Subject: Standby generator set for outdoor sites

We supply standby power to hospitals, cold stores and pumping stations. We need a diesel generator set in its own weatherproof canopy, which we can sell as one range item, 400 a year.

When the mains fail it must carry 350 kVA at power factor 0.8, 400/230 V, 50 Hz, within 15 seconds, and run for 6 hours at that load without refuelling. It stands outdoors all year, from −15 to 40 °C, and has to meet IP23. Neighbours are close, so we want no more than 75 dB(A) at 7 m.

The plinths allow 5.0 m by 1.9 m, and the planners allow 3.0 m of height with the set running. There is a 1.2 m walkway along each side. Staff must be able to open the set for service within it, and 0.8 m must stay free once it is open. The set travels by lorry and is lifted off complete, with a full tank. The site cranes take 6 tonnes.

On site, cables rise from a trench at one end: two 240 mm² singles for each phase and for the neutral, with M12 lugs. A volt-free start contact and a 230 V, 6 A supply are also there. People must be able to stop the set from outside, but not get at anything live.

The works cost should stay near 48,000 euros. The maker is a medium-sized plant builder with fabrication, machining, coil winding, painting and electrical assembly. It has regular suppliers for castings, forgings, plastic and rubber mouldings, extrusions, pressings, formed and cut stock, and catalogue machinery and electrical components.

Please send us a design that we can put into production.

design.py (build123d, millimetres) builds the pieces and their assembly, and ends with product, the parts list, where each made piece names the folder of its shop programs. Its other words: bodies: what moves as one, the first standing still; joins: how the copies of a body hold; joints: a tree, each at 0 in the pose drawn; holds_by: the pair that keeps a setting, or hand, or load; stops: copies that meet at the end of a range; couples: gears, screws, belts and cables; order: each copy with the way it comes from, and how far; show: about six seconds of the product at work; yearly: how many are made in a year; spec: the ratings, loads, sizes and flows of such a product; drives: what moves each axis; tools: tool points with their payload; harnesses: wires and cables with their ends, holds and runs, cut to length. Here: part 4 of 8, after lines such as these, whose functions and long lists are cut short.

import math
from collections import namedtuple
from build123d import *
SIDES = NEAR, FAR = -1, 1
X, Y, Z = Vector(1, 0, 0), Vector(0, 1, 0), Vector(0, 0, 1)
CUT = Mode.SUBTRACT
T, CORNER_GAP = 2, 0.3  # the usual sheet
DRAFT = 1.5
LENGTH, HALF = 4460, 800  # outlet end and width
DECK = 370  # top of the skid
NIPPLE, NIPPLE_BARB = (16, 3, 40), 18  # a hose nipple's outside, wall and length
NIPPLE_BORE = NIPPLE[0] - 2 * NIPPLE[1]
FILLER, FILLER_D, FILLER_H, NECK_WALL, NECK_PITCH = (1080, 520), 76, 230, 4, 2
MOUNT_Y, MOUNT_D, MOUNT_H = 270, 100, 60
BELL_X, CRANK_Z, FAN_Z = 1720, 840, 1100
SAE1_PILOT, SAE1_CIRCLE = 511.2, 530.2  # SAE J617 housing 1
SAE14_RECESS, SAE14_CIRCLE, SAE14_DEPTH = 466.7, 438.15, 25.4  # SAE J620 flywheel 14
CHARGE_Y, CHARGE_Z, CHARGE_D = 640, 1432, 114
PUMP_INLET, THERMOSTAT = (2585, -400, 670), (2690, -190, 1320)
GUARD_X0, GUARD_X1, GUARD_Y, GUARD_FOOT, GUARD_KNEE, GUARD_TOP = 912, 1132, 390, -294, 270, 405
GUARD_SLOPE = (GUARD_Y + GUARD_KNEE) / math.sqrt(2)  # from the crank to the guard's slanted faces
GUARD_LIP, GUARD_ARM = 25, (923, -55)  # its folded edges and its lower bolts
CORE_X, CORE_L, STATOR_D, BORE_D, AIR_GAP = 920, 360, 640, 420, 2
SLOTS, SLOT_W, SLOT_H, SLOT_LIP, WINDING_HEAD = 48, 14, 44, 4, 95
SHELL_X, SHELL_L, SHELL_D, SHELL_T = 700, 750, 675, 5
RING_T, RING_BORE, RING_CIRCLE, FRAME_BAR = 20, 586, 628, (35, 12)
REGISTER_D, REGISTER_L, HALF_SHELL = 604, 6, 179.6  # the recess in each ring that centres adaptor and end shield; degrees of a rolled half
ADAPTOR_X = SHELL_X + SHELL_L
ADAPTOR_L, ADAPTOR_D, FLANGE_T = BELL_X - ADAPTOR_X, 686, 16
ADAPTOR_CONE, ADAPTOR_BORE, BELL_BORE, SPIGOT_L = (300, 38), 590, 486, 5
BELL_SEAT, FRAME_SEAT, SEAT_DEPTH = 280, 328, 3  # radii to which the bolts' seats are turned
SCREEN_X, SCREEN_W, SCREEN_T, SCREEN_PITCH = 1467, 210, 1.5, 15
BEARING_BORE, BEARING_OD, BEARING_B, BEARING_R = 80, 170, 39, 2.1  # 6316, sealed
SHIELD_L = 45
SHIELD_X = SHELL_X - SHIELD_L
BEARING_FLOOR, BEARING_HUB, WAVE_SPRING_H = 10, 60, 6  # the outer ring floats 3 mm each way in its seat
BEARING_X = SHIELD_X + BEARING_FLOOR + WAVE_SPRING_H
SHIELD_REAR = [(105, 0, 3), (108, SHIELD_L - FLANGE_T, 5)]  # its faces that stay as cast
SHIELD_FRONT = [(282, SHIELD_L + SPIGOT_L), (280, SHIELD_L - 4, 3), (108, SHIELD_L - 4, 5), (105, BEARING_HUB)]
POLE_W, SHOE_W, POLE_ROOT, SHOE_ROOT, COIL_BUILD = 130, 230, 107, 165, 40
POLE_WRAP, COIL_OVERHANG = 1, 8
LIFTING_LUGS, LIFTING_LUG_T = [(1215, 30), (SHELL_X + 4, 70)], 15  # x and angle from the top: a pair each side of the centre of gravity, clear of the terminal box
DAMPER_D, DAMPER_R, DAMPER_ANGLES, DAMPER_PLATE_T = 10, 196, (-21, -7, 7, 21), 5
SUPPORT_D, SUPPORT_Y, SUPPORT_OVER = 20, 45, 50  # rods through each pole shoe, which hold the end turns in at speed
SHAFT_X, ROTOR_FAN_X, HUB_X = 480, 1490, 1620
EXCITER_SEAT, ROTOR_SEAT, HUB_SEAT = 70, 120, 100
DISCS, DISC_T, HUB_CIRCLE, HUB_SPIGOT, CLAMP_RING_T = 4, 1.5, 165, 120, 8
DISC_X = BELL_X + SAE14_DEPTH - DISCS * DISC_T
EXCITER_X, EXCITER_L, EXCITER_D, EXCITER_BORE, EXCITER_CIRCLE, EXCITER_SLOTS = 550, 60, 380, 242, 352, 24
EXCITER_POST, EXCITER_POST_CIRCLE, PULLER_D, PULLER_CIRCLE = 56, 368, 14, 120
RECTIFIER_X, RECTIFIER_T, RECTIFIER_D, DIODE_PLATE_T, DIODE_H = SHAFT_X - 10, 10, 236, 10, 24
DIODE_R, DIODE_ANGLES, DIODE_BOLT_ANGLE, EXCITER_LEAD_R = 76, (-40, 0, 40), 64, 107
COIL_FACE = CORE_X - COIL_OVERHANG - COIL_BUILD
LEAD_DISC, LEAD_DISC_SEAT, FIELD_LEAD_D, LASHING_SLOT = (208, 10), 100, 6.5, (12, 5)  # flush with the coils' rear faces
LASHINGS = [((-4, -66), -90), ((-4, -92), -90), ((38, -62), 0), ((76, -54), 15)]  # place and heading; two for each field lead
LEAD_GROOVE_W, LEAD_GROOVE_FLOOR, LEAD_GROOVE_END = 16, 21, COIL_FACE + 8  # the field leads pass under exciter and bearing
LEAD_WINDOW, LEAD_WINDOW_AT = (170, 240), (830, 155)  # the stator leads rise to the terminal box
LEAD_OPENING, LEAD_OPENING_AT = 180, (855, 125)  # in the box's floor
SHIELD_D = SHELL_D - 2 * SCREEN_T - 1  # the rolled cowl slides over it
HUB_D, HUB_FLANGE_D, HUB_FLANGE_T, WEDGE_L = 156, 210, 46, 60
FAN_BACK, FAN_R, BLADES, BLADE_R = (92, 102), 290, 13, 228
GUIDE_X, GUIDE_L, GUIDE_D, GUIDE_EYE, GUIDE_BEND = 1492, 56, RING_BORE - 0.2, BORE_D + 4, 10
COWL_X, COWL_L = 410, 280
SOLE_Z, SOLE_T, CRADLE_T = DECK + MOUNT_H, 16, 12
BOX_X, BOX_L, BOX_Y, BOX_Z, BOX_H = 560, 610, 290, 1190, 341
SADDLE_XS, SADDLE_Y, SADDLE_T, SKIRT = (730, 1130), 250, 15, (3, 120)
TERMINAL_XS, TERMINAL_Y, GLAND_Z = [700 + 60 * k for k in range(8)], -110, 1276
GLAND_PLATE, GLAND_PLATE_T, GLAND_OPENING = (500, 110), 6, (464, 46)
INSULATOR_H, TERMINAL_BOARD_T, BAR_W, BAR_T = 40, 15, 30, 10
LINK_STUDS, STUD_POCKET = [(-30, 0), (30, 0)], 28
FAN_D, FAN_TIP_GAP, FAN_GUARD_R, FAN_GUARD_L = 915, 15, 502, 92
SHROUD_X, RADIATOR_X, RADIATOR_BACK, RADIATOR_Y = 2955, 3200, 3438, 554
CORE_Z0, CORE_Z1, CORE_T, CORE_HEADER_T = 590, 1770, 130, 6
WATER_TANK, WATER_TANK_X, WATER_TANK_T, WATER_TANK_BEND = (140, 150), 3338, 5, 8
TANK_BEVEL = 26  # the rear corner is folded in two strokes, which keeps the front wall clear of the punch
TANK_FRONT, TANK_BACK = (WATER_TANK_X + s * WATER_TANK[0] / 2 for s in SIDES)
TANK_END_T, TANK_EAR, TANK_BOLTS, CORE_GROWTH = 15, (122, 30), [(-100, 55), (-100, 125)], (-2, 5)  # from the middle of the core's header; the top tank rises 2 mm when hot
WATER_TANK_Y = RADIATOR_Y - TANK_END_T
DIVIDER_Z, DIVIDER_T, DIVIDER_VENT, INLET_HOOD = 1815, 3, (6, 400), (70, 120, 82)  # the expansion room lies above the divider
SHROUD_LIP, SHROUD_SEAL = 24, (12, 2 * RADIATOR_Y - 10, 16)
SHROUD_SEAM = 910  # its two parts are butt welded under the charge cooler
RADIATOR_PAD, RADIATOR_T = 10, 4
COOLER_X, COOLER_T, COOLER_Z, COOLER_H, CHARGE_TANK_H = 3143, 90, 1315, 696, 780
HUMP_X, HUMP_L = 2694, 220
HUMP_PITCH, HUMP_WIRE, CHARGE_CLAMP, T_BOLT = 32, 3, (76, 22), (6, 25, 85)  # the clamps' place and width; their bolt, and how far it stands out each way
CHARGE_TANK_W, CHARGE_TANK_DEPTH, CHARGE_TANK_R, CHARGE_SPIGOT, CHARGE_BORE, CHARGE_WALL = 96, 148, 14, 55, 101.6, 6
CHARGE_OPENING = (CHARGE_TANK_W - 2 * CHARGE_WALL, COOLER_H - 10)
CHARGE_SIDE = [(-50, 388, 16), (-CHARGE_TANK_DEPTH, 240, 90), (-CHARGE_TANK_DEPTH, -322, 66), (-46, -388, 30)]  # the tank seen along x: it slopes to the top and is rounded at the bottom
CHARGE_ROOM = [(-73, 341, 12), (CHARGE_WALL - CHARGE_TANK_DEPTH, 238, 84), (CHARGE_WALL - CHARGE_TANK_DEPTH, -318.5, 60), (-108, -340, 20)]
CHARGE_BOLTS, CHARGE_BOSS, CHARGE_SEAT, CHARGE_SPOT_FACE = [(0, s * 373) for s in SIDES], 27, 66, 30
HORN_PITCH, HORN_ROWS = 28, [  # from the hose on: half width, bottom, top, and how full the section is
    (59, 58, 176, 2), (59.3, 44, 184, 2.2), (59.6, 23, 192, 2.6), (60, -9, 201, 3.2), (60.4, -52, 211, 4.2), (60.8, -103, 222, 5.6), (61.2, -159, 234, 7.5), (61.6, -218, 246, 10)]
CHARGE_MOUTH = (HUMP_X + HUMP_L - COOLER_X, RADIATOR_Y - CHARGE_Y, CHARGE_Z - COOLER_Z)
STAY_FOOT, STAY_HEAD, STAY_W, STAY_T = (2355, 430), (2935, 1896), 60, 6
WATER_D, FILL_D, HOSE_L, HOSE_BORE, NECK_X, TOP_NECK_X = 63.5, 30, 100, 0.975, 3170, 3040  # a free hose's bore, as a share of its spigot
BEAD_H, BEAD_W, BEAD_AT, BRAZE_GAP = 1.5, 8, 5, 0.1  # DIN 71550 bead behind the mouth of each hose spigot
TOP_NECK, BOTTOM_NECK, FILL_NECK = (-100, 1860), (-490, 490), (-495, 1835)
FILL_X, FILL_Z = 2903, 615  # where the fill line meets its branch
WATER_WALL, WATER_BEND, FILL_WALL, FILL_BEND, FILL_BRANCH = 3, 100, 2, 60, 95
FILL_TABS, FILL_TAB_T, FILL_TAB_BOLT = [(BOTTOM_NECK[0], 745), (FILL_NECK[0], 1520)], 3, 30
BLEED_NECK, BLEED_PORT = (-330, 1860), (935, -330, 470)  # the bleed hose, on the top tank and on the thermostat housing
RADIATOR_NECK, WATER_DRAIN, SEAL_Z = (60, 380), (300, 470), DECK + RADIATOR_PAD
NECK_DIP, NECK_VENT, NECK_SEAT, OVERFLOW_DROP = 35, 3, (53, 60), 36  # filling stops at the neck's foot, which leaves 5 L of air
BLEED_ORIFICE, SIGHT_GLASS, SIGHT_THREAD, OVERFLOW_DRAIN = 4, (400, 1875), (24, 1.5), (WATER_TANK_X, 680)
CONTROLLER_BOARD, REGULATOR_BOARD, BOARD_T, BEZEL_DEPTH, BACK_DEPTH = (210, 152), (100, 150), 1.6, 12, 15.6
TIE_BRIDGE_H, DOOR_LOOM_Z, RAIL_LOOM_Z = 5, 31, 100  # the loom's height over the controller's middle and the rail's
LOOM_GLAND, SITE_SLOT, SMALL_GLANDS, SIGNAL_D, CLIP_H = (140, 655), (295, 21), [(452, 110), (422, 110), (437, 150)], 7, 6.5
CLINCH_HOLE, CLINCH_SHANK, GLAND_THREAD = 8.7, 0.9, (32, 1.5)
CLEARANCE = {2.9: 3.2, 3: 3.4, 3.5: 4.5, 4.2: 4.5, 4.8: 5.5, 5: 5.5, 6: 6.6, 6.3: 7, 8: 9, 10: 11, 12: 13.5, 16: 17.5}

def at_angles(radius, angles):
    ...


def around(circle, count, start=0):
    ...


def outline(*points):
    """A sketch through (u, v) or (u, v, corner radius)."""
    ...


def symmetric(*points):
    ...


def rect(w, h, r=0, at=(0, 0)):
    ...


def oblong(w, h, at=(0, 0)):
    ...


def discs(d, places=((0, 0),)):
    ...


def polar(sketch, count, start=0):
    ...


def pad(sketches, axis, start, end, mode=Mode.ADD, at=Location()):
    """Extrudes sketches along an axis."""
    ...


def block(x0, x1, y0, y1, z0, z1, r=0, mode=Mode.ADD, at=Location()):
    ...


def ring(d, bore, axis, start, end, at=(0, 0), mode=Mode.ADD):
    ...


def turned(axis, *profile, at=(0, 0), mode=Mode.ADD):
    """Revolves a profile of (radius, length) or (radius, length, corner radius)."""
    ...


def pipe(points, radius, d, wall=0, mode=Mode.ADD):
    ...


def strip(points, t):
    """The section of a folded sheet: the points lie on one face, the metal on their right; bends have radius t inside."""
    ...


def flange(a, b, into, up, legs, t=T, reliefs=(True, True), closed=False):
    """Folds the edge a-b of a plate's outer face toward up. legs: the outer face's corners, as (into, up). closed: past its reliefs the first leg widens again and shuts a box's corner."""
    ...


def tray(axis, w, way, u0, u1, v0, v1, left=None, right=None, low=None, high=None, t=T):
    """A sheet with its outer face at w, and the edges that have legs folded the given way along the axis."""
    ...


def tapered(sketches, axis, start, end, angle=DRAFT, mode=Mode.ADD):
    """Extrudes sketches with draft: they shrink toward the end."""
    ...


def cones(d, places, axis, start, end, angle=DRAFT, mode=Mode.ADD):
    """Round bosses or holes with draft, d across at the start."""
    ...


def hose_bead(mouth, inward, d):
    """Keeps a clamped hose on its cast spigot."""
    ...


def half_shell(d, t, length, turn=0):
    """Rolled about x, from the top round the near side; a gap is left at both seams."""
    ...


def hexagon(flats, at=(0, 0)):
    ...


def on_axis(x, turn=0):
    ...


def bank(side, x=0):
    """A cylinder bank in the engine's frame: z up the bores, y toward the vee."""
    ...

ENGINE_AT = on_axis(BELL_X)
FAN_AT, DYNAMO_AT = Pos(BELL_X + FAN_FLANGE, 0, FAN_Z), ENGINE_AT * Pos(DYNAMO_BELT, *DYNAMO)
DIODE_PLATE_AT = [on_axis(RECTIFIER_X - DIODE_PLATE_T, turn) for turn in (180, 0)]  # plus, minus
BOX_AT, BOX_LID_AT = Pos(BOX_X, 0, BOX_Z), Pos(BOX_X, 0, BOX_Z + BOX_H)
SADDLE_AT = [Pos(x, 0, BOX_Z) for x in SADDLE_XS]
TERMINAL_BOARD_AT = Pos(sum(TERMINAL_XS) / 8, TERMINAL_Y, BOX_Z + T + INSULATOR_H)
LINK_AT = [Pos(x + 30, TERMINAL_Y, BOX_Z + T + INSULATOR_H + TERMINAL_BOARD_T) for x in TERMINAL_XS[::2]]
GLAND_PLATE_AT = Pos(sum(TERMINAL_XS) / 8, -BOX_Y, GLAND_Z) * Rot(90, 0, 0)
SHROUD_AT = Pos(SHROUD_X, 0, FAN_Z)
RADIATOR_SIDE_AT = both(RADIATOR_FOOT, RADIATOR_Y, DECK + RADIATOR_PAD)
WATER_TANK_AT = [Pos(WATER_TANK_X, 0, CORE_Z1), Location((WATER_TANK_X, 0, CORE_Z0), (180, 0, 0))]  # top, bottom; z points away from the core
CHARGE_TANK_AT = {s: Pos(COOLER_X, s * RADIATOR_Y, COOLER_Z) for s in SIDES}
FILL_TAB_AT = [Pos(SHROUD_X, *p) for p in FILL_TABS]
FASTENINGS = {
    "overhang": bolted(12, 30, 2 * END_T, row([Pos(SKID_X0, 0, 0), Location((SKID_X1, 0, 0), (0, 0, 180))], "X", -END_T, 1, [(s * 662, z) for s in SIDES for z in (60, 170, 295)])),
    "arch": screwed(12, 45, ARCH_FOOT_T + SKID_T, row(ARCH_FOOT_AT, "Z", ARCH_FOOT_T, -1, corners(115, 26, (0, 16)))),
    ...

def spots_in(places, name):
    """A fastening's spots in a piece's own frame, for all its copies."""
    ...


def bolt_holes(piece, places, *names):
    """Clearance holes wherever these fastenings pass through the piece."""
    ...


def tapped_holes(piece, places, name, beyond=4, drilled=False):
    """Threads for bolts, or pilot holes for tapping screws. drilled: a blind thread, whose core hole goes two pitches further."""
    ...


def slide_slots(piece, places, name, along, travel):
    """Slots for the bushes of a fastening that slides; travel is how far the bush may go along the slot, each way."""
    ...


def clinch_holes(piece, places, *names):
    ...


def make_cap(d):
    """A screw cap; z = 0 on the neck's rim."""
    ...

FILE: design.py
def make_belt_guard(side):
    """One half, which comes off sideways; its foot and its front edge are folded in."""
    shoulder = GUARD_Y + GUARD_KNEE - GUARD_TOP
    columns = [GUARD_X1 - 24 - 21 * k for k in range(9)]
    with BuildPart() as guard:
        pad(strip([(GUARD_LIP - GUARD_Y, GUARD_FOOT), (-GUARD_Y, GUARD_FOOT), (-GUARD_Y, GUARD_KNEE), (-shoulder, GUARD_TOP), (-T, GUARD_TOP), (-T, GUARD_TOP + GUARD_LIP)], T), "X", GUARD_X0, GUARD_X1)
        flange((GUARD_X1, -GUARD_Y, GUARD_FOOT + GUARD_LIP), (GUARD_X1, -GUARD_Y, GUARD_KNEE - 4 * T), -X, Y, [(0, GUARD_LIP)])
        block(GUARD_X0, GUARD_X0 + 26, -GUARD_Y, 0, GUARD_FOOT, -92, mode=CUT)
        pad(symmetric((shoulder, GUARD_TOP - 16), (shoulder + 20, GUARD_TOP + 4), (shoulder + 20, GUARD_TOP + GUARD_LIP)), "X", GUARD_X0, GUARD_X0 + 108, CUT)  # round the thermostat
        bolt_holes(guard, ENGINE_AT, "belt guard", "guard seam")
        slots = [oblong(10, 70, (x, 206 - 81 * j)) for j in range(6) for x in columns[:9 if j < 4 else 8]] + [oblong(10, 32, (x, -261)) for x in columns[:8]]
        pad(slots, "Y", -GUARD_Y, T - GUARD_Y, CUT)
        pad([oblong(10, 70, (x, v)) for x in columns[:7] for v in (-32, 49)], "Z", GUARD_SLOPE - 5, GUARD_SLOPE + 1, CUT, bank(NEAR))
        if side == FAR:
            mirror(about=Plane.XZ, mode=Mode.REPLACE)
    return guard.part


# ---------------------------------------------------------------- alternator: each piece from its own rear face, on the axis

KEYS_ON_SHAFT = {"exciter": (EXCITER_X + 2, 56, EXCITER_SEAT, 20, 12), "rotor": (CORE_X + 20, 320, ROTOR_SEAT, 32, 18), "hub": (ROTOR_FAN_X + 10, 220, HUB_SEAT, 28, 16)}  # DIN 6885
SHAFT_STEPS = [(SHAFT_X, 68), (EXCITER_X - 2, EXCITER_SEAT + 0.03), (EXCITER_X + EXCITER_L, 78), (BEARING_X - 2, BEARING_BORE + 0.015), (BEARING_X + BEARING_B, 96),
               (COIL_FACE - 2, LEAD_DISC_SEAT + 0.08), (COIL_FACE + LEAD_DISC[1], 108), (CORE_X - 5, ROTOR_SEAT + 0.09), (CORE_X + CORE_L, 135), (ROTOR_FAN_X, HUB_SEAT + 0.09), (DISC_X - 2, 0)]  # where each diameter begins


def keyed_bore(name, length, stock=0):
    w, _, top = keyway(name)
    pad(discs(KEYS_ON_SHAFT[name][2] - 2 * stock) + [rect(w, top, at=(0, top / 2))], "X", 0, length, CUT)


def keyway(name):
    """Its width, and its floors in shaft and hub, from the axis."""
    _, _, d, w, h = KEYS_ON_SHAFT[name]
    return w, d / 2 - 0.6 * h, d / 2 + 0.4 * h + 0.2


def make_key(name):
    (_, length, _, _, h), (w, floor, _) = KEYS_ON_SHAFT[name], keyway(name)
    with BuildPart() as key:
        pad(oblong(length, w, (length / 2, 0)), "Z", floor, floor + h)
    return key.part


def shaft_profile():
    """Each seat has a lead-in on the side from which its part is pressed on."""
    profile = []
    for (a, d), (b, onward) in zip(SHAFT_STEPS, SHAFT_STEPS[1:]):
        profile += [(d / 2 - 0.6, a), (d / 2, a + 2), (d / 2, b)] if onward else [(d / 2, a), (d / 2, b - 3), (d / 2 - 1, b)]
    return [(r, x - SHAFT_X) for r, x in profile]


def make_shaft():
    profile = shaft_profile()
    with BuildPart() as shaft:
        turned("X", (0, 0), *profile, (0, profile[-1][1]))
        for name, (x, length, d, w, _) in KEYS_ON_SHAFT.items():
            pad(oblong(length, w, (x - SHAFT_X + length / 2, 0)), "Z", keyway(name)[1], d, CUT)
        pad(oblong(2 * (LEAD_GROOVE_END - SHAFT_X), LEAD_GROOVE_W), "Z", -LEAD_GROOVE_FLOOR, -ROTOR_SEAT, CUT)
        tapped_holes(shaft, on_axis(SHAFT_X), "rectifier", drilled=True)
    return shaft.part


def wedge_section():
    """Outline and air passage of the V-block between two field coils."""
    side = POLE_W / 2 + COIL_BUILD
    halves = [(side, side + 7), (side, SHOE_ROOT), (side + 8, SHOE_ROOT)], [(side + 6, side + 10), (side + 6, SHOE_ROOT - 7)]
    return [half + [p[::-1] for p in half[::-1]] for half in halves]


def make_coil_wedge():
    """Lies under two pole tips and keeps the coil sides from bulging at speed."""
    outside, passage = wedge_section()
    with BuildPart() as wedge:
        pad(outline(*outside) - outline(*passage), "X", 0, WEDGE_L)
    return wedge.part


def make_lead_disc():
    """The field leads lie flat on it from the shaft to their coils, lashed with glass cord through each pair of slots."""
    (d, t), (long, wide) = LEAD_DISC, LASHING_SLOT
    with BuildPart() as disc:
        ring(d, LEAD_DISC_SEAT, "X", 0, t)
        pad([Pos(*p) * Rot(0, 0, turn) * oblong(long, wide, (0, s * (FIELD_LEAD_D + wide) / 2)) for p, turn in LASHINGS for s in SIDES], "X", 0, t, CUT)
    return disc.part


def fan_blades():
    tapered(polar(rect(119, 9, 4, (BLADE_R, 0)), BLADES), "X", FAN_BACK[0] + 1, 8, 1.2)


def fan_profile():
    front, back = FAN_BACK
    return [(70, 0), (74, front, 10), (FAN_R, front), (FAN_R, back), (78, back + 2, 10), (76, HUB_X - ROTOR_FAN_X)]


def damper_places():
    return [(DAMPER_R * math.sin(math.radians(a)), DAMPER_R * math.cos(math.radians(a))) for a in DAMPER_ANGLES]


def pole_shoe():
    return (discs(BORE_D - 2 * AIR_GAP)[0] & rect(SHOE_W, 100, at=(0, SHOE_ROOT + 50))) - discs(DAMPER_D + 0.1, damper_places())


def support_places():
    return [(s * SUPPORT_Y, SHOE_ROOT + SUPPORT_D / 2) for s in SIDES]


def make_rotor_core(stock=0):
    with BuildPart() as core:
        pad([rect(2 * POLE_ROOT, 2 * POLE_ROOT), *polar(rect(POLE_W, 2 * SHOE_ROOT), 4)[:2], *polar(pole_shoe(), 4)], "X", 0, CORE_L)
        pad([hole for disc in discs(SUPPORT_D + 0.1, support_places()) for hole in polar(disc, 4)], "X", 0, CORE_L, CUT)
        keyed_bore("rotor", CORE_L, stock)
    return core.part


def make_damper_plate():
    with BuildPart() as plate:
        pad(pole_shoe() - [oblong(SUPPORT_D + 1, 2 * SUPPORT_D + 1, (y, SHOE_ROOT)) for y, _ in support_places()], "X", 0, DAMPER_PLATE_T)
    return plate.part


def pole_coil(length, width, build, root, top, overhang):
    """A coil wound round a pole that points along z; its insulating collars and the link to the next coil lie within this outline"""
    middle = (length / 2, 0)
    with BuildPart() as coil:
        pad(rect(length + 2 * (overhang + build), width + 2 * build, overhang + build, middle) - rect(length + 2 * overhang, width, overhang, middle), "Z", root, top)
    return coil.part


def make_rotor_fan():
    length = HUB_X - ROTOR_FAN_X
    with BuildPart() as fan:
        turned("X", (0, 0), *fan_profile(), (0, length))
        fan_blades()
        keyed_bore("hub", length)
    return fan.part


def make_air_guide():
    """A spun dish before the fan's blades, so that they draw through the machine; z = 0 on its flat face."""
    r = GUIDE_D / 2
    with BuildPart() as guide:
        turned("Z", (GUIDE_EYE / 2, 0), (r, 0, GUIDE_BEND + T), (r, GUIDE_L), (r - T, GUIDE_L), (r - T, T, GUIDE_BEND), (GUIDE_EYE / 2, T))
    return guide.part


def make_hub():
    length, spigot = DISC_X - HUB_X, HUB_SPIGOT / 2 - 0.05
    with BuildPart() as hub:
        turned("X", (0, 0), (HUB_D / 2, 0, 1.5), (HUB_D / 2, length - HUB_FLANGE_T, 5), (HUB_FLANGE_D / 2, length - HUB_FLANGE_T, 1.5), (HUB_FLANGE_D / 2, length, 1.5), (spigot, length),
               (spigot, length + 10), (spigot - 1, length + 12), (0, length + 12))
        keyed_bore("hub", length + 12)
        tapped_holes(hub, on_axis(HUB_X), "hub", drilled=True)
    return hub.part


def slotted(count, w, mouth, r0, r1):
    """Half-closed slots from r0 to r1, with a mouth 4 wide that runs out at that radius."""
    return polar(symmetric((2, mouth), (2, r0), (w / 2, r0), (w / 2, r1)), count, 180 / count)


def make_drive_disc():
    """SAE J620 disc 14."""
    with BuildPart() as disc:
        ring(SAE14_RECESS - 0.1, HUB_SPIGOT, "X", 0, DISC_T)
        bolt_holes(disc, on_axis(DISC_X), "hub", "flywheel")
    return disc.part


def make_clamp_ring():
    with BuildPart() as clamp:
        ring(HUB_FLANGE_D, HUB_SPIGOT + 0.5, "X", 0, CLAMP_RING_T)
        bolt_holes(clamp, on_axis(DISC_X + DISCS * DISC_T), "hub")
    return clamp.part


def slots(count, w, r0, r1):
    return polar(rect(r1 - r0, w, at=((r0 + r1) / 2, 0)), count, 180 / count)


def make_stator_core():
    r = BORE_D / 2 + SLOT_LIP
    with BuildPart() as core:
        ring(STATOR_D, BORE_D, "X", 0, CORE_L)
        pad(slotted(SLOTS, SLOT_W, BORE_D / 2 - 1, r, r + SLOT_H), "X", 0, CORE_L, CUT)
    return core.part


def slot_winding(count, w, r0, r1, length, gap, head):
    """The coil sides in the slots, and both winding heads; slot liners, slot wedges and lacing lie within this outline"""
    nose = (r1 - r0) / 4
    with BuildPart() as winding:
        for a, b in ((-gap, -head), (length + gap, length + head)):
            knee = b - math.copysign(nose, b - a)
            turned("X", (r0 - 1, a), (r1 + 1, a), (r1 + 1, knee), (r1 + 1 - nose, b), (r0 - 1 + nose, b), (r0 - 1, knee))
        pad(slots(count, w, r0, r1), "X", -gap, length + gap)
    return winding.part


def make_field_coil():
    return pole_coil(CORE_L, POLE_W + 2 * POLE_WRAP, COIL_BUILD - POLE_WRAP, POLE_ROOT, SHOE_ROOT, COIL_OVERHANG + POLE_WRAP)


def make_pole_insulation():
    """Aramid paper, wound round the pole before its coil."""
    return pole_coil(CORE_L, POLE_W, POLE_WRAP, POLE_ROOT, SHOE_ROOT, COIL_OVERHANG)


def make_exciter_field_coil():
    return pole_coil(EXCITER_L, 44, 18, 127, 155, 4)


def make_stator_winding():
    return slot_winding(SLOTS, SLOT_W, BORE_D / 2 + SLOT_LIP, BORE_D / 2 + SLOT_LIP + SLOT_H, CORE_L, 25, WINDING_HEAD)


def make_exciter_winding():
    return slot_winding(EXCITER_SLOTS, 10, 92, 116, EXCITER_L, 5, 30)


def make_frame_bar():
    with BuildPart() as bar:
        pad(rect(*FRAME_BAR, at=(0, (STATOR_D + FRAME_BAR[1]) / 2)), "X", 0, SHELL_L - 2 * RING_T)
    return bar.part


def make_frame_ring():
    with BuildPart() as frame:
        ring(SHELL_D - 2 * SHELL_T - 0.1, RING_BORE, "X", 0, RING_T)
        ring(REGISTER_D, 0, "X", 0, REGISTER_L, mode=CUT)
        tapped_holes(frame, on_axis(SHELL_X), "end shield", 8)
    return frame.part


def make_frame_shell(side):
    """One half; it is clamped to the rings and bars and welded to all of them."""
    (w, h), (x, y), top = LEAD_WINDOW, LEAD_WINDOW_AT, 310
    window = lambda z: Plane.XY.offset(z) * rect(w, h * z / top, at=(x - SHELL_X, y * z / top))  # its edges lie radially, as cut before rolling
    with BuildPart() as shell:
        half_shell(SHELL_D, SHELL_T, SHELL_L, 180 * (side == FAR))
        if side == FAR:
            loft([window(230), window(350)], ruled=True, mode=CUT)
    return shell.part


def make_cradle():
    low = SOLE_Z + SOLE_T - CRANK_Z
    with BuildPart() as cradle:
        pad(symmetric((325, low), (325, low + 60), (290, -150)) - discs(SHELL_D)[0], "X", -CRADLE_T / 2, CRADLE_T / 2)
    return cradle.part


def make_lifting_lug():
    r = SHELL_D / 2
    with BuildPart() as lug:
        pad(symmetric((55, r - 10), (28, r + 70, 32)) - discs(SHELL_D) - discs(32, [(0, r + 34)]), "X", 0, LIFTING_LUG_T)
    return lug.part


def make_sole():
    with BuildPart() as sole:
        pad(rect(120, 670, 10) - discs(CLEARANCE[16], [(0, s * MOUNT_Y) for s in SIDES]), "Z", 0, SOLE_T)
    return sole.part


def make_saddle():
    """Carries the terminal box on the shell; z = 0 on top."""
    with BuildPart() as saddle:
        pad(symmetric((SADDLE_Y, -SKIRT[1] + 10), (SADDLE_Y, 0)) - discs(SHELL_D, [(0, CRANK_Z - BOX_Z)])[0], "X", -SADDLE_T / 2, SADDLE_T / 2)
        tapped_holes(saddle, SADDLE_AT[0], "terminal box", drilled=True)
    return saddle.part


def make_saddle_skirt():
    """Shuts the room between shell and terminal box, through which the leads pass."""
    with BuildPart() as skirt:
        pad(rect(*SKIRT, at=(0, -SKIRT[1] / 2)), "X", SADDLE_T / 2, SADDLE_XS[1] - SADDLE_XS[0] - SADDLE_T / 2)
    return skirt.part


def adaptor_windows(mode=CUT):
    for k in range(6):
        pad(rect(176, 280, 25, (ADAPTOR_L / 2 - 14, 0)), "Z", 280, ADAPTOR_D, mode, Rot(30 + 60 * k, 0, 0))


def adaptor_inside():
    """As cast, from the seat of the bell's bolts to that of the frame's."""
    wall = ADAPTOR_D / 2 - 10
    return [(296, ADAPTOR_L - FLANGE_T - SEAT_DEPTH, 5), (wall, ADAPTOR_L - 48, 5), (wall, FLANGE_T + SEAT_DEPTH, 3.5)]


def shield_features(stock=0):
    """The posts that carry the exciter's stator, and the air inlets between them."""
    web = SHIELD_L - FLANGE_T
    cones(EXCITER_POST, around(EXCITER_POST_CIRCLE, 4), "X", web, EXCITER_X + EXCITER_L - SHIELD_X - REGISTER_L - stock)
    tapered(polar(symmetric((45, 140, 15), (135, 235, 20), (0, 275, 200)), 4, 45), "X", web, SHIELD_L - 4, 3, CUT)


def exciter_register():
    """Turned into the posts' ends, with a lead-in: it centres the exciter's stator."""
    r, face = EXCITER_D / 2 + 0.05, EXCITER_X + EXCITER_L - SHIELD_X
    return [(0, face), (r, face), (r, face - REGISTER_L + 1), (r + 1, face - REGISTER_L), (0, face - REGISTER_L)]


def make_adaptor():
    """Joins the stator frame to an SAE J617 housing 1; the cooling air leaves by its windows."""
    r, length, pilot, spigot = ADAPTOR_D / 2, ADAPTOR_L, SAE1_PILOT / 2 - 0.05, REGISTER_D / 2 - 0.05
    with BuildPart() as adaptor:
        turned("X", (ADAPTOR_BORE / 2, -SPIGOT_L), (spigot - 1, -SPIGOT_L), (spigot, 1 - SPIGOT_L), (spigot, 0), (r, 0),
               (r, length - ADAPTOR_CONE[1]), (ADAPTOR_CONE[0], length), (pilot, length), (pilot, length + SPIGOT_L), (BELL_BORE / 2, length + SPIGOT_L),
               (BELL_BORE / 2, length - FLANGE_T), (BELL_SEAT, length - FLANGE_T), (BELL_SEAT, length - FLANGE_T - SEAT_DEPTH), *adaptor_inside(),
               (FRAME_SEAT, FLANGE_T + SEAT_DEPTH), (FRAME_SEAT, FLANGE_T), (ADAPTOR_BORE / 2, FLANGE_T))
        adaptor_windows()
        bolt_holes(adaptor, on_axis(ADAPTOR_X), "adaptor", "bell")
        tapped_holes(adaptor, on_axis(ADAPTOR_X), "screen")
    return adaptor.part


def make_outlet_screen():
    """Half of the slotted band round the adaptor."""
    r, middle = ADAPTOR_D / 2, SCREEN_W / 2
    slot, hole = (Solid.extrude(Plane.XY.offset(r - 3) * sketch, Z * 6) for sketch in (rect(9.5, 51), *discs(CLEARANCE[6])))
    places = [(SCREEN_PITCH * i, a + i % 2 * 5) for i in range(-6, 7) for a in range(10, 171 - i % 2, 10)]
    with BuildPart() as screen:
        half_shell(ADAPTOR_D + 2 * SCREEN_T, SCREEN_T, SCREEN_W)
        add([Location((middle + x, 0, 0), (a, 0, 0)) * (slot if x or a % 60 else hole) for x, a in places], mode=CUT, clean=False)
    return screen.part


def make_end_shield():
    """The bearing's seat is open toward the rotor, which the crankshaft locates: the shield slides on and off over the bearing."""
    r, seat, web, spigot = SHIELD_D / 2, BEARING_OD / 2, SHIELD_L - FLANGE_T, REGISTER_D / 2 - 0.05
    with BuildPart() as shield:
        turned("X", (42, 0), *SHIELD_REAR, (FRAME_SEAT, web), (FRAME_SEAT, 0), (r, 0), (r, SHIELD_L), (spigot, SHIELD_L), (spigot, SHIELD_L + SPIGOT_L), *SHIELD_FRONT,
               (seat + 1, BEARING_HUB), (seat, BEARING_HUB - 2), (seat, BEARING_FLOOR), (42, BEARING_FLOOR))
        shield_features()
        turned("X", *exciter_register(), mode=CUT)
        bolt_holes(shield, on_axis(SHIELD_X), "end shield")
        tapped_holes(shield, on_axis(SHIELD_X), "cowl")
        tapped_holes(shield, on_axis(SHIELD_X), "exciter", drilled=True)
    return shield.part


def make_preload_washer():
    """A wave spring of several turns, 12 high when free; it is drawn as the ring that it fills"""
    with BuildPart() as washer:
        ring(BEARING_OD - 0.2, BEARING_OD - 20, "X", -WAVE_SPRING_H, 0)
    return washer.part


def make_bearing_outer_ring():
    mean, rim = (BEARING_BORE + BEARING_OD) / 4, 0.1 * (BEARING_OD - BEARING_BORE)
    with BuildPart() as ring:
        Cylinder(BEARING_OD / 2, BEARING_B, align=(Align.CENTER, Align.CENTER, Align.MIN))
        chamfer(ring.edges(), BEARING_R)
        Cylinder(mean - rim + 0.05, 3 * BEARING_B, mode=Mode.SUBTRACT)
        with Locations((0, 0, 0), (0, 0, BEARING_B)):  # the seals lie a little below the faces
            Cylinder(mean + rim, 0.06 * BEARING_B, mode=Mode.SUBTRACT)
        with Locations((0, 0, BEARING_B / 2)):
            Cylinder(mean + rim, 0.7 * BEARING_B, mode=Mode.SUBTRACT)
    return ring.part


def make_bearing_inner_ring():
    mean, rim = (BEARING_BORE + BEARING_OD) / 4, 0.1 * (BEARING_OD - BEARING_BORE)
    with BuildPart() as ring:
        Cylinder(mean - rim, BEARING_B, align=(Align.CENTER, Align.CENTER, Align.MIN))
        with Locations((0, 0, BEARING_B / 2)):
            Cylinder(mean + rim - 0.05, 0.66 * BEARING_B)  # balls and cage, behind the seals
        Cylinder(BEARING_BORE / 2, 3 * BEARING_B, mode=Mode.SUBTRACT)
        chamfer(ring.edges().filter_by(GeomType.CIRCLE).group_by(SortBy.RADIUS)[0], BEARING_R)
    return ring.part


def make_exciter_stator():
    with BuildPart() as core:
        ring(EXCITER_D, 324, "X", 0, EXCITER_L)
        pad(polar(rect(44, 60, at=(0, 140)), 8, 22.5), "X", 0, EXCITER_L)
        ring(EXCITER_BORE, 0, "X", 0, EXCITER_L, mode=CUT)
        bolt_holes(core, on_axis(EXCITER_X), "exciter")
    return core.part


def make_exciter_rotor(stock=0):
    with BuildPart() as core:
        ring(EXCITER_BORE - 2, 0, "X", 0, EXCITER_L)
        pad(slotted(EXCITER_SLOTS, 10, EXCITER_BORE / 2, 116, 92), "X", 0, EXCITER_L, CUT)
        pad(discs(PULLER_D, around(PULLER_CIRCLE, 2)), "X", 0, EXCITER_L, CUT)  # a puller draws it off by these when the bearing is changed
        keyed_bore("exciter", EXCITER_L, stock)
    return core.part


def make_rectifier_disc():
    """Insulates the two diode plates; the exciter's leads come through its rim, and the field leads leave by the shaft's groove."""
    with BuildPart() as disc:
        ring(RECTIFIER_D, 0, "X", 0, RECTIFIER_T)
        pad(discs(9, at_angles(EXCITER_LEAD_R, [a + turn for a in DIODE_ANGLES for turn in (0, 180)])) + discs(25, [(0, -LEAD_GROOVE_FLOOR - 4)]), "X", 0, RECTIFIER_T, CUT)
        bolt_holes(disc, on_axis(RECTIFIER_X), "rectifier", "diode plate")
    return disc.part


def make_diode_plate():
    """Heat sink and pole of the rotating bridge, for three stud diodes of one polarity."""
    with BuildPart() as plate:
        ring(200, 104, "X", 0, DIODE_PLATE_T)
        pad(outline((0, 0), *at_angles(300, (-76, 0, 76))), "X", 0, DIODE_PLATE_T, Mode.INTERSECT)
        fillet(plate.edges().filter_by(Axis.X).filter_by(lambda e: abs(e.center().Z) > 1), 5)
        pad(discs(8, at_angles(DIODE_R, DIODE_ANGLES)), "X", 0, DIODE_PLATE_T, CUT)
        bolt_holes(plate, DIODE_PLATE_AT[1], "diode plate")
    return plate.part


def make_diode():
    with BuildPart() as diode:
        turned("Z", (0, -10), (4, -10), (4, 0), (7, 0), (7, 14), (2, 14), (2, DIODE_H), (0, DIODE_H))
        pad(hexagon(17), "Z", 0, 5)
    return diode.part


def make_cowl():
    with BuildPart() as cowl:
        ring(SHELL_D, SHELL_D - 2 * SCREEN_T, "X", 0, COWL_L)
        bolt_holes(cowl, on_axis(COWL_X), "cowl")
    return cowl.part


def make_cowl_end():
    with BuildPart() as end:
        ring(SHELL_D, 0, "X", -SCREEN_T, 0)
        pad([rect(130, 11, at=(u, v)) for u in (-210, -70, 70, 210) for v in range(-288, 289, 18) if math.hypot(abs(u) + 65, v) < 320], "X", -SCREEN_T, 0, CUT)
    return end.part


def lead_opening(more=0):
    return rect(LEAD_OPENING + 2 * more, LEAD_OPENING + 2 * more, 20 + more, (LEAD_OPENING_AT[0] - BOX_X, LEAD_OPENING_AT[1]))


def make_edge_strip():
    """Keeps the leads off the opening's edge"""
    with BuildPart() as edging:
        for more, low, high in ((5, -1.5, 0), (0, 0, T), (5, T, T + 1.5)):
            pad(lead_opening(more), "Z", low, high)
        pad(lead_opening(-2), "Z", -1.5, T + 1.5, CUT)
    return edging.part


def make_terminal_box():
    wall, hooked = [(0, BOX_H)], [(0, BOX_H), (32, BOX_H)]
    with BuildPart() as box:
        tray("Z", 0, 1, 0, BOX_L, -BOX_Y, BOX_Y, wall, wall, hooked, hooked)
        pad(lead_opening(), "Z", 0, T, CUT)
        pad(oblong(*GLAND_OPENING), "Z", -T, 0, CUT, BOX_AT.inverse() * GLAND_PLATE_AT)  # one opening for all phases: no steel closes round a single cable
        tapped_holes(box, BOX_AT, "gland plate")
        clinch_holes(box, BOX_AT, "box lid")
        pad(discs(4.2, [(p.Y, p.Z) for p, _ in spots_in(BOX_AT, "regulator")]), "X", 0, T, CUT)
        bolt_holes(box, BOX_AT, "terminal box", "board post")
    return box.part


def gland_places():
    return [(x - GLAND_PLATE_AT.position.X, 0) for x in TERMINAL_XS]


def make_gland_plate():
    """Aluminium, tapped M32 x 1.5 for the glands."""
    with BuildPart() as plate:
        pad(rect(*GLAND_PLATE, 6) - discs(GLAND_THREAD[0], gland_places()), "Z", 0, GLAND_PLATE_T)
        bolt_holes(plate, GLAND_PLATE_AT, "gland plate")
    return plate.part


def make_box_lid():
    lip = [(0, 18)]
    with BuildPart() as lid:
        tray("Z", T, -1, -2 * T, BOX_L + 2 * T, -BOX_Y - 2 * T, BOX_Y + 2 * T, lip, lip, lip, lip)
        bolt_holes(lid, BOX_LID_AT, "box lid")
    return lid.part


def make_insulator(high):
    with BuildPart() as post:
        pad(discs(32), "Z", 0, high)
        pad(hexagon(40), "Z", 10, high - 10)
        for z in (0, high - 16):
            pad(discs(8), "Z", z, z + 16, CUT)
    return post.part


def make_terminal_board():
    with BuildPart() as board:
        pad(rect(510, 130, 6), "Z", 0, TERMINAL_BOARD_T)
        pad(discs(STUD_POCKET, [(p.X, p.Y) for p, _ in spots_in(TERMINAL_BOARD_AT, "link")]), "Z", 0, TERMINAL_BOARD_T, CUT)
        bolt_holes(board, TERMINAL_BOARD_AT, "terminal board", "link foot")
    return board.part


def make_link():
    """Its two studs are screwed tight into it from below, so their nuts clamp nothing but metal; a third screw holds it on the plate."""
    with BuildPart() as link:
        pad(rect(100, 40) - discs(FASTENINGS["link"].d, LINK_STUDS), "Z", 0, BAR_T)
        tapped_holes(link, LINK_AT[0], "link foot")
    return link.part


def make_gland(d, cable):
    with BuildPart() as gland:
        turned("Z", (cable / 2, -11), (d / 2, -11), (d / 2, 0), (d / 2 + 1.5, 0), (d / 2 + 1.5, 16 + d / 2, d / 5), (cable / 2, 16 + d / 2))
        pad(hexagon(d + 4) - discs(d - 2)[0], "Z", 0, 7)
    return gland.part


def make_gland_nut(d):
    with BuildPart() as nut:
        pad(hexagon(1.25 * d + 1) - discs(d)[0], "Z", -T - 6, -T)
    return nut.part


def make_tie_bridge():
    """The loom lies along x on its back, and the tie passes under it"""
    with BuildPart() as bridge:
        pad(strip([(15, 0), (6, 0), (6, TIE_BRIDGE_H - 1), (-6, TIE_BRIDGE_H - 1), (-6, 0), (-15, 0)], 1), "Y", -4, 4)
    return bridge.part


def make_cable_clip():
    """Self-adhesive; the cable runs along x"""
    with BuildPart() as clip:
        pad(rect(19, 19, 2), "Z", 0, 2.5)
        ring(SIGNAL_D + 3, SIGNAL_D, "X", -4, 4, (0, CLIP_H))
    return clip.part


def make_board(w, h, holes):
    with BuildPart() as board:
        pad(rect(w, h, 3) - discs(3.2, holes), "Z", 0, BOARD_T)
    return board.part

# ---------------------------------------------------------------- cooling pack

def make_fan():
    """Eight cambered blades on a dished hub; it turns anticlockwise seen from the flywheel, and blows toward the radiator."""
    with BuildPart() as blade:
        pad(outline((-7, 82), (12, 0, 260), (53, -82), (56, -80), (18, 2, 260), (-3, 82)), "Z", 90, FAN_D / 2)
        pad(symmetric((28, 116), (74, 210, 60), (82, FAN_D / 2)) & discs(FAN_D)[0], "X", -10, 60, Mode.INTERSECT)
    with BuildPart() as fan:
        turned("X", (0, 0), (135, 0), (135, 52), (112, 52), (112, 6), (0, 6))
        add([blade.part.rotate(Axis.X, 45 * k) for k in range(8)])
        bolt_holes(fan, FAN_AT, "fan")
    return fan.part


def make_fan_guard():
    """Half of the wire guard; x = 0 on the shroud."""
    r, back = FAN_GUARD_R, -FAN_GUARD_L
    hoops = [(x, r) for x in range(-12, back + 5, -12)] + [(back + 2, k) for k in range(r - 10, 120, -15)]
    spoke = outline((0, r + 1), (back + 1, r + 1, 8), (back + 1, 120), (back + 7, 120), (back + 7, r - 5, 2), (0, r - 5))
    with BuildPart() as guard:
        for a in (-89, -45, 0, 45, 89):
            pad(spoke, "Y", -5, 5, at=Rot(a, 0, 0))
        for a in (-45, 45):
            block(-4, 0, -14, 14, r - 5, r + 36, at=Rot(a, 0, 0))
        bolt_holes(guard, SHROUD_AT, "fan guard")
        add([Solid.revolve(Plane.XZ * hexagon(3.6, p), 178, Axis.X).rotate(Axis.X, -89) for p in hoops], clean=False)
        block(back - 5, 0, -r - 9, r + 9, -10, 0.5, mode=CUT)
    return guard.part


def make_shroud(upper):
    deep, low, high = RADIATOR_X - SHROUD_X, CORE_Z0 - FAN_Z, CORE_Z1 - FAN_Z
    side, reach = [(0, deep - T), (-40, deep - T)], TANK_FRONT - SHROUD_SEAL[0] - SHROUD_X - T
    lipped = [(0, reach), (T - SHROUD_LIP, reach)]  # top and bottom run on between the radiator's sides, and press a seal against each tank
    with BuildPart() as shroud:
        tray("X", 0, 1, -RADIATOR_Y, RADIATOR_Y, low, high, side, side, lipped, lipped)
        pad(discs(FAN_D + 2 * FAN_TIP_GAP), "X", 0, T, CUT)
        pad(rect(COOLER_T + 22, COOLER_H + 2, at=(COOLER_X + 10 - SHROUD_X, COOLER_Z - FAN_Z)), "Y", -HALF, HALF, CUT)
        pad(rect(6 * T, 2 * (COOLER_Z - SHROUD_SEAM), at=(deep, COOLER_Z - FAN_Z)), "Y", -HALF, HALF, CUT)
        bolt_holes(shroud, SHROUD_AT, "shroud", "charge tank")
        clinch_holes(shroud, SHROUD_AT, "fan guard", "fill tab")
        split(bisect_by=Plane.XY.offset(SHROUD_SEAM - FAN_Z), keep=Keep.TOP if upper else Keep.BOTTOM)
    return shroud.part


def make_radiator_side():
    half, edge = (RADIATOR_BACK - RADIATOR_X) / 2, [(0, 42)]
    with BuildPart() as side:
        tray("Y", 0, -1, -half, half, 0, CORE_Z1 + WATER_TANK[1] + 12 - DECK - RADIATOR_PAD, edge, edge, [(0, 72)], None, t=RADIATOR_T)
        bolt_holes(side, RADIATOR_SIDE_AT, "radiator foot", "bottom tank")
        slide_slots(side, RADIATOR_SIDE_AT, "top tank", Z, CORE_GROWTH)
        tapped_holes(side, RADIATOR_SIDE_AT, "shroud")
    return side.part


def make_radiator_pad():
    with BuildPart() as packing:
        ring(60, CLEARANCE[16], "Z", 0, RADIATOR_PAD)
    return packing.part


def tank_section(inset=0):
    (w, h), r = WATER_TANK, WATER_TANK_BEND + WATER_TANK_T - inset
    half, high, bevel = w / 2 - inset, h - inset, TANK_BEVEL - inset * (1 - math.tan(math.pi / 8))
    return outline((half, 0), (half, high - bevel, r), (half - bevel, high, r), (-half, high, r), (-half, 0))


def make_water_tank(top, drilled=True):
    """A folded channel, welded to the core's header plate; z = 0 on that plate."""
    ports = [(neck_bore(WATER_D), TOP_NECK), (neck_bore(FILL_D), FILL_NECK)] if top else [(neck_bore(WATER_D), BOTTOM_NECK), (NIPPLE_BORE, WATER_DRAIN)]
    with BuildPart() as tank:
        pad(tank_section() - tank_section(WATER_TANK_T), "Y", -WATER_TANK_Y, WATER_TANK_Y)
        for d, place in ports + [(BLEED_ORIFICE, BLEED_NECK), (SIGHT_THREAD[0], SIGHT_GLASS)] * (top and drilled):
            pad(discs(d, [place]), "X", TANK_FRONT, WATER_TANK_X, CUT, WATER_TANK_AT[not top].inverse())
        if top:
            pad(discs(RADIATOR_NECK[0] + 0.2), "Z", 0, WATER_TANK[1], CUT)
    return tank.part


def make_tank_end():
    """Shuts a tank's end. Its ear is bolted to the radiator's side; on the top tank the outer thread takes an eye bolt"""
    (w, h), (reach, foot) = WATER_TANK, TANK_EAR
    with BuildPart() as plate:
        pad(outline((w / 2, 0), (w / 2, h - TANK_BEVEL, 12), (w / 2 - TANK_BEVEL, h, 12), (-reach, h, 12), (-reach, foot, 12), (-w / 2, foot, 8), (-w / 2, 0)), "Y", -TANK_END_T / 2, TANK_END_T / 2)
        pad(discs(FASTENINGS["top tank"].d, TANK_BOLTS), "Y", -TANK_END_T, TANK_END_T, CUT)
    return plate.part


def make_tank_divider():
    """The hot stream stays under it, and its air rises through the vent into the still room above, from which the fill line feeds the pump"""
    inside, (deep, wide, _), (vent, vent_y) = WATER_TANK[0] - 2 * WATER_TANK_T, INLET_HOOD, DIVIDER_VENT
    with BuildPart() as divider:
        pad(rect(inside - 0.2, 2 * WATER_TANK_Y) - rect(deep - 14, wide - 16, 8, ((deep - inside) / 2, TOP_NECK[0])) - discs(vent, [(0, vent_y)]), "Z", 0, DIVIDER_T)
    return divider.part


def make_inlet_hood():
    """Leads the hot stream from the top neck down through the divider; x = 0 on the tank's wall"""
    deep, wide, high = INLET_HOOD
    with BuildPart() as hood:
        tray("Z", high, -1, 0, deep, -wide / 2, wide / 2, None, *[[(0, high)]] * 3)
    return hood.part


def neck_bore(d):
    return math.floor(d - 5)


def make_hose_neck(d, length):
    """Turned from tube, with a bead behind its mouth; z = 0 on the tank."""
    r, bore, crest = d / 2, neck_bore(d) / 2, length - BEAD_AT
    with BuildPart() as neck:
        turned("Z", (bore, 0), (r, 0), (r, crest - BEAD_W / 2), (r + BEAD_H, crest - 1), (r + BEAD_H, crest), (r - 0.5, length), (bore, length))
    return neck.part


def make_radiator_neck():
    """Dips into the expansion room, which breathes by the small hole; the cap's plug seals below the overflow; z = 0 on the tank"""
    (d, length), (seat, deep), low = RADIATOR_NECK, NECK_SEAT, -WATER_TANK_T - NECK_DIP
    bore = d / 2 - NECK_WALL
    with BuildPart() as neck:
        turned("Z", (bore, low), (d / 2, low), (d / 2, length - 1.5), (d / 2 - 1.5, length), (seat / 2, length), (seat / 2, length - deep), (bore, length - deep - 1))
        for hole, z in neck_holes():
            pad(discs(hole, [(0, z)]), "Y", 0, d, CUT)
    return neck.part


def neck_holes():
    return [(NECK_VENT, -WATER_TANK_T - NECK_VENT), (NIPPLE[0], RADIATOR_NECK[1] - OVERFLOW_DROP)]


def make_radiator_cap():
    """Its plug holds the valves; the O-rings on it aren't drawn"""
    seat, deep = NECK_SEAT
    with BuildPart() as cap:
        add(make_cap(RADIATOR_NECK[0]))
        turned("Z", (0, 0), (seat / 2 - 3, 0), (seat / 2 - 3, 13 - deep), (seat / 2 - 0.1, 13 - deep), (seat / 2 - 0.1, 4 - deep), (0, 4 - deep))
    return cap.part


def make_sight_glass():
    r = SIGHT_THREAD[0] / 2
    with BuildPart() as glass:
        turned("Z", (0, -8), (r, -8), (r, 0), (r + 3, 0), (r + 3, 2), (0, 2))
        pad(hexagon(27) - discs(16)[0], "Z", 2, 8)
    return glass.part


def make_core(thick, across_tubes, along_tubes, pitch, header=0):
    """A tube-and-fin core, its tubes along z; the fins between them are left out"""
    count = int(across_tubes / pitch)
    with BuildPart() as core:
        pad(rect(thick, across_tubes), "Z", -along_tubes / 2, along_tubes / 2)
        for s in SIDES if header else ():
            pad(rect(header, across_tubes), "Z", s * (along_tubes / 2 - CORE_HEADER_T), s * along_tubes / 2)
        pad([rect(pitch / 2, along_tubes - 30, at=(pitch * (k - (count - 1) / 2), 0)) for k in range(count)], "X", -thick, thick, CUT)
        pad([rect(thick - 16, pitch / 2 - 3, at=(0, pitch * (k - count / 2))) for k in range(1, count)], "Z", -along_tubes / 2, along_tubes / 2, CUT)
    return core.part


def horn_section(x, half, z0, z1, n):
    """An oval across x: with n = 2 an ellipse, and fuller as n grows, most so on the outer side."""
    points = []
    for u, v in around(2, 32):
        power = n if u < 0 else 1 + n / 2
        reach = (abs(u) ** power + abs(v) ** power) ** (-1 / power)
        points.append(Vector(x, CHARGE_MOUTH[1] + half * reach * u, (z0 + z1 + (z1 - z0) * reach * v) / 2))
    return Wire([Edge.make_spline(points, periodic=True, parameters=list(range(33)))])


def charge_horn(wall):
    """Flares from the hose into the tank, and runs out in its crown. With a wall, the room in it, which stands further in where the skin is steep."""
    sections = []
    for k, (half, z0, z1, n) in enumerate(HORN_ROWS):
        near = HORN_ROWS[max(k - 1, 0):k + 2]
        low, high = (wall * math.hypot(1, bool(k) * (near[-1][i] - near[0][i]) / (len(near) - 1) / HORN_PITCH) for i in (1, 2))
        sections.append(horn_section(CHARGE_MOUTH[0] + k * HORN_PITCH, half - wall, z0 + low, z1 - high, n))
    return Solid.make_loft(sections)


def charge_chamber(width, height, side, r):
    """The tank without its horn, or the room in it, with draft from the joint face."""
    deep = 2 * CHARGE_TANK_DEPTH
    with BuildPart() as chamber:
        pad(outline((0, height / 2), *side, (0, -height / 2)), "X", -width, width)
        pad(symmetric((width / 2, 0), (width / 2 - deep * math.tan(math.radians(DRAFT)), -deep)), "Z", -height, height, Mode.INTERSECT)
        fillet([e for e in chamber.edges() if e.center().Y < -1 and abs(e.center().X) > 1], r)
    return chamber.part


def charge_tank_body(stock=0):
    x, *mouth = CHARGE_MOUTH
    add(charge_chamber(CHARGE_TANK_W, CHARGE_TANK_H, CHARGE_SIDE, CHARGE_TANK_R))
    add(charge_horn(0))
    cones(CHARGE_BOSS, CHARGE_BOLTS, "Y", -CHARGE_SEAT - stock, -CHARGE_SEAT / 2, -2)
    ring(CHARGE_D - 0.2, 0, "X", x - CHARGE_SPIGOT, x, mouth)
    hose_bead((x - CHARGE_SPIGOT, *mouth), X, CHARGE_D - 0.2)


def charge_tank_room(mode):
    x, *mouth = CHARGE_MOUTH
    add(charge_horn(CHARGE_WALL), mode=mode)
    ring(CHARGE_BORE, 0, "X", x - CHARGE_SPIGOT, x, mouth, mode)
    add(charge_chamber(*CHARGE_OPENING, CHARGE_ROOM, CHARGE_TANK_R - CHARGE_WALL), mode=mode)


def make_charge_tank(side):
    """Cast end tank of the charge-air cooler; the seats of its two bolts are spot-faced."""
    with BuildPart() as tank:
        charge_tank_body()
        charge_tank_room(CUT)
        pad(discs(CHARGE_SPOT_FACE, CHARGE_BOLTS), "Y", -CHARGE_TANK_DEPTH, -CHARGE_SEAT, CUT)
        bolt_holes(tank, CHARGE_TANK_AT[NEAR], "charge tank")
        if side == FAR:
            mirror(about=Plane.XZ, mode=Mode.REPLACE)
    return tank.part


def make_radiator_seal(deep, w, h):
    """A foam strip that keeps the cooling air from passing round the core"""
    with BuildPart() as seal:
        block(0, deep, -w / 2, w / 2, 0, h)
    return seal.part


def make_hump_hose():
    """Three humps, with a wire ring beside each."""
    r, half, humps = CHARGE_D / 2, HUMP_L / 2, (-HUMP_PITCH, 0, HUMP_PITCH)
    with BuildPart() as hose:
        turned("Z", (r * HOSE_BORE, -half), (r + 7, -half), *[p for z in humps for p in ((r + 7, z - 14), (r + 19, z, 13), (r + 7, z + 14))], (r + 7, half), (r * HOSE_BORE, half))
        add([Solid.make_torus(r + 8, HUMP_WIRE / 2, Plane.XY.offset(z - HUMP_PITCH / 2)) for z in humps])
    return hose.part


def make_charge_clamp():
    """A band, drawn shut by a T-bolt with a lock nut."""
    d, width, (bolt, head, tail) = CHARGE_D + 14, CHARGE_CLAMP[1], T_BOLT
    at = d / 2 + 5
    with BuildPart() as clamp:
        ring(d + 2, d, "Z", -width / 2, width / 2)
        pad(discs(13, [(at - 2.5, s * head) for s in SIDES]), "Z", -width / 2, width / 2)
        ring(bolt, 0, "Y", -head, tail, (at, 0))
        ring(9, 0, "Y", head, tail - 32, (at, 0))
        pad(hexagon(10, (at, 0)), "Y", tail - 32, tail - 25)
    return clamp.part


def make_hose(d, wall):
    with BuildPart() as hose:
        ring(d + 2 * wall, d * HOSE_BORE, "Z", -HOSE_L / 2, HOSE_L / 2)
    return hose.part


def make_hose_clamp(d, width):
    with BuildPart() as clamp:
        ring(d + 2, d, "Z", -width / 2, width / 2)
        pad(discs(0.6 * width, [(d / 2 + 0.3 * width + 0.3, 0)]), "Y", -0.9 * width, 0.9 * width)
    return clamp.part


def make_pipe(points, radius, d, wall):
    """A bent tube; its origin is its first point."""
    points = [Vector(p) - Vector(points[0]) for p in points]
    with BuildPart() as tube:
        pipe(points, radius, d, wall)
    return tube.part


TOP_PIPE = [Vector(THERMOSTAT) + Z * 10, (*THERMOSTAT[:2], 1465), (2765, TOP_NECK[0], 1600), (2765, *TOP_NECK), (TOP_NECK_X - 10, *TOP_NECK)]
BOTTOM_PIPE = [Vector(PUMP_INLET) - Z * 10, (*PUMP_INLET[:2], BOTTOM_NECK[1]), (2810, *BOTTOM_NECK), (NECK_X - 10, *BOTTOM_NECK)]
FILL_PIPE = [(FILL_X, BOTTOM_NECK[0], FILL_Z + 5), (FILL_X, BOTTOM_NECK[0] , 860), (2935, -572, 975), (2935, -572, 1190), (FILL_X, FILL_NECK[0], 1345), (FILL_X, *FILL_NECK), (NECK_X - 10, *FILL_NECK)]
WATER_MOUTHS = [(BOTTOM_PIPE[0], -Z), (BOTTOM_PIPE[-1], -X), (TOP_PIPE[0], Z), (TOP_PIPE[-1], -X)]  # each with the way into its tube
FILL_MOUTHS = [((FILL_X, BOTTOM_NECK[0], FILL_Z - 5), -Z), (FILL_PIPE[0], Z), (FILL_PIPE[-1], -X)]


def make_bottom_pipe():
    start = BOTTOM_PIPE[0]
    with BuildPart() as tube:
        add(make_pipe(BOTTOM_PIPE, WATER_BEND, WATER_D, WATER_WALL))
        ring(FILL_D + 0.1, 0, "Z", BOTTOM_NECK[1] - start.Z, 0, (FILL_X - start.X, BOTTOM_NECK[0] - start.Y), CUT)
    return tube.part


def make_fill_tab():
    """Welded to the fill pipe and screwed to the shroud."""
    half = FILL_TAB_T / 2
    with BuildPart() as tab:
        pad(strip([(0, FILL_TAB_BOLT + 12), (0, -half), (FILL_X + FILL_D / 2 - SHROUD_X, -half)], FILL_TAB_T), "Z", -17, 17)
        bolt_holes(tab, FILL_TAB_AT[0], "fill tab")
    return tab.part


def make_stay():
    length = math.dist(STAY_FOOT, STAY_HEAD)
    with BuildPart() as stay:
        pad(rect(length + 50, STAY_W, 12, (length / 2, 0)) - discs(CLEARANCE[12], [(0, 0), (length, 0)]), "Y", -STAY_T / 2, STAY_T / 2)
    return stay.part


def make_stay_arm():
    with BuildPart() as arm:
        pad(outline((-26, -26, 12), (RADIATOR_X - STAY_HEAD[0], -26), (RADIATOR_X - STAY_HEAD[0], 26), (-26, 26, 12)) - discs(CLEARANCE[12])[0], "Y", -STAY_T / 2, STAY_T / 2)
    return arm.part
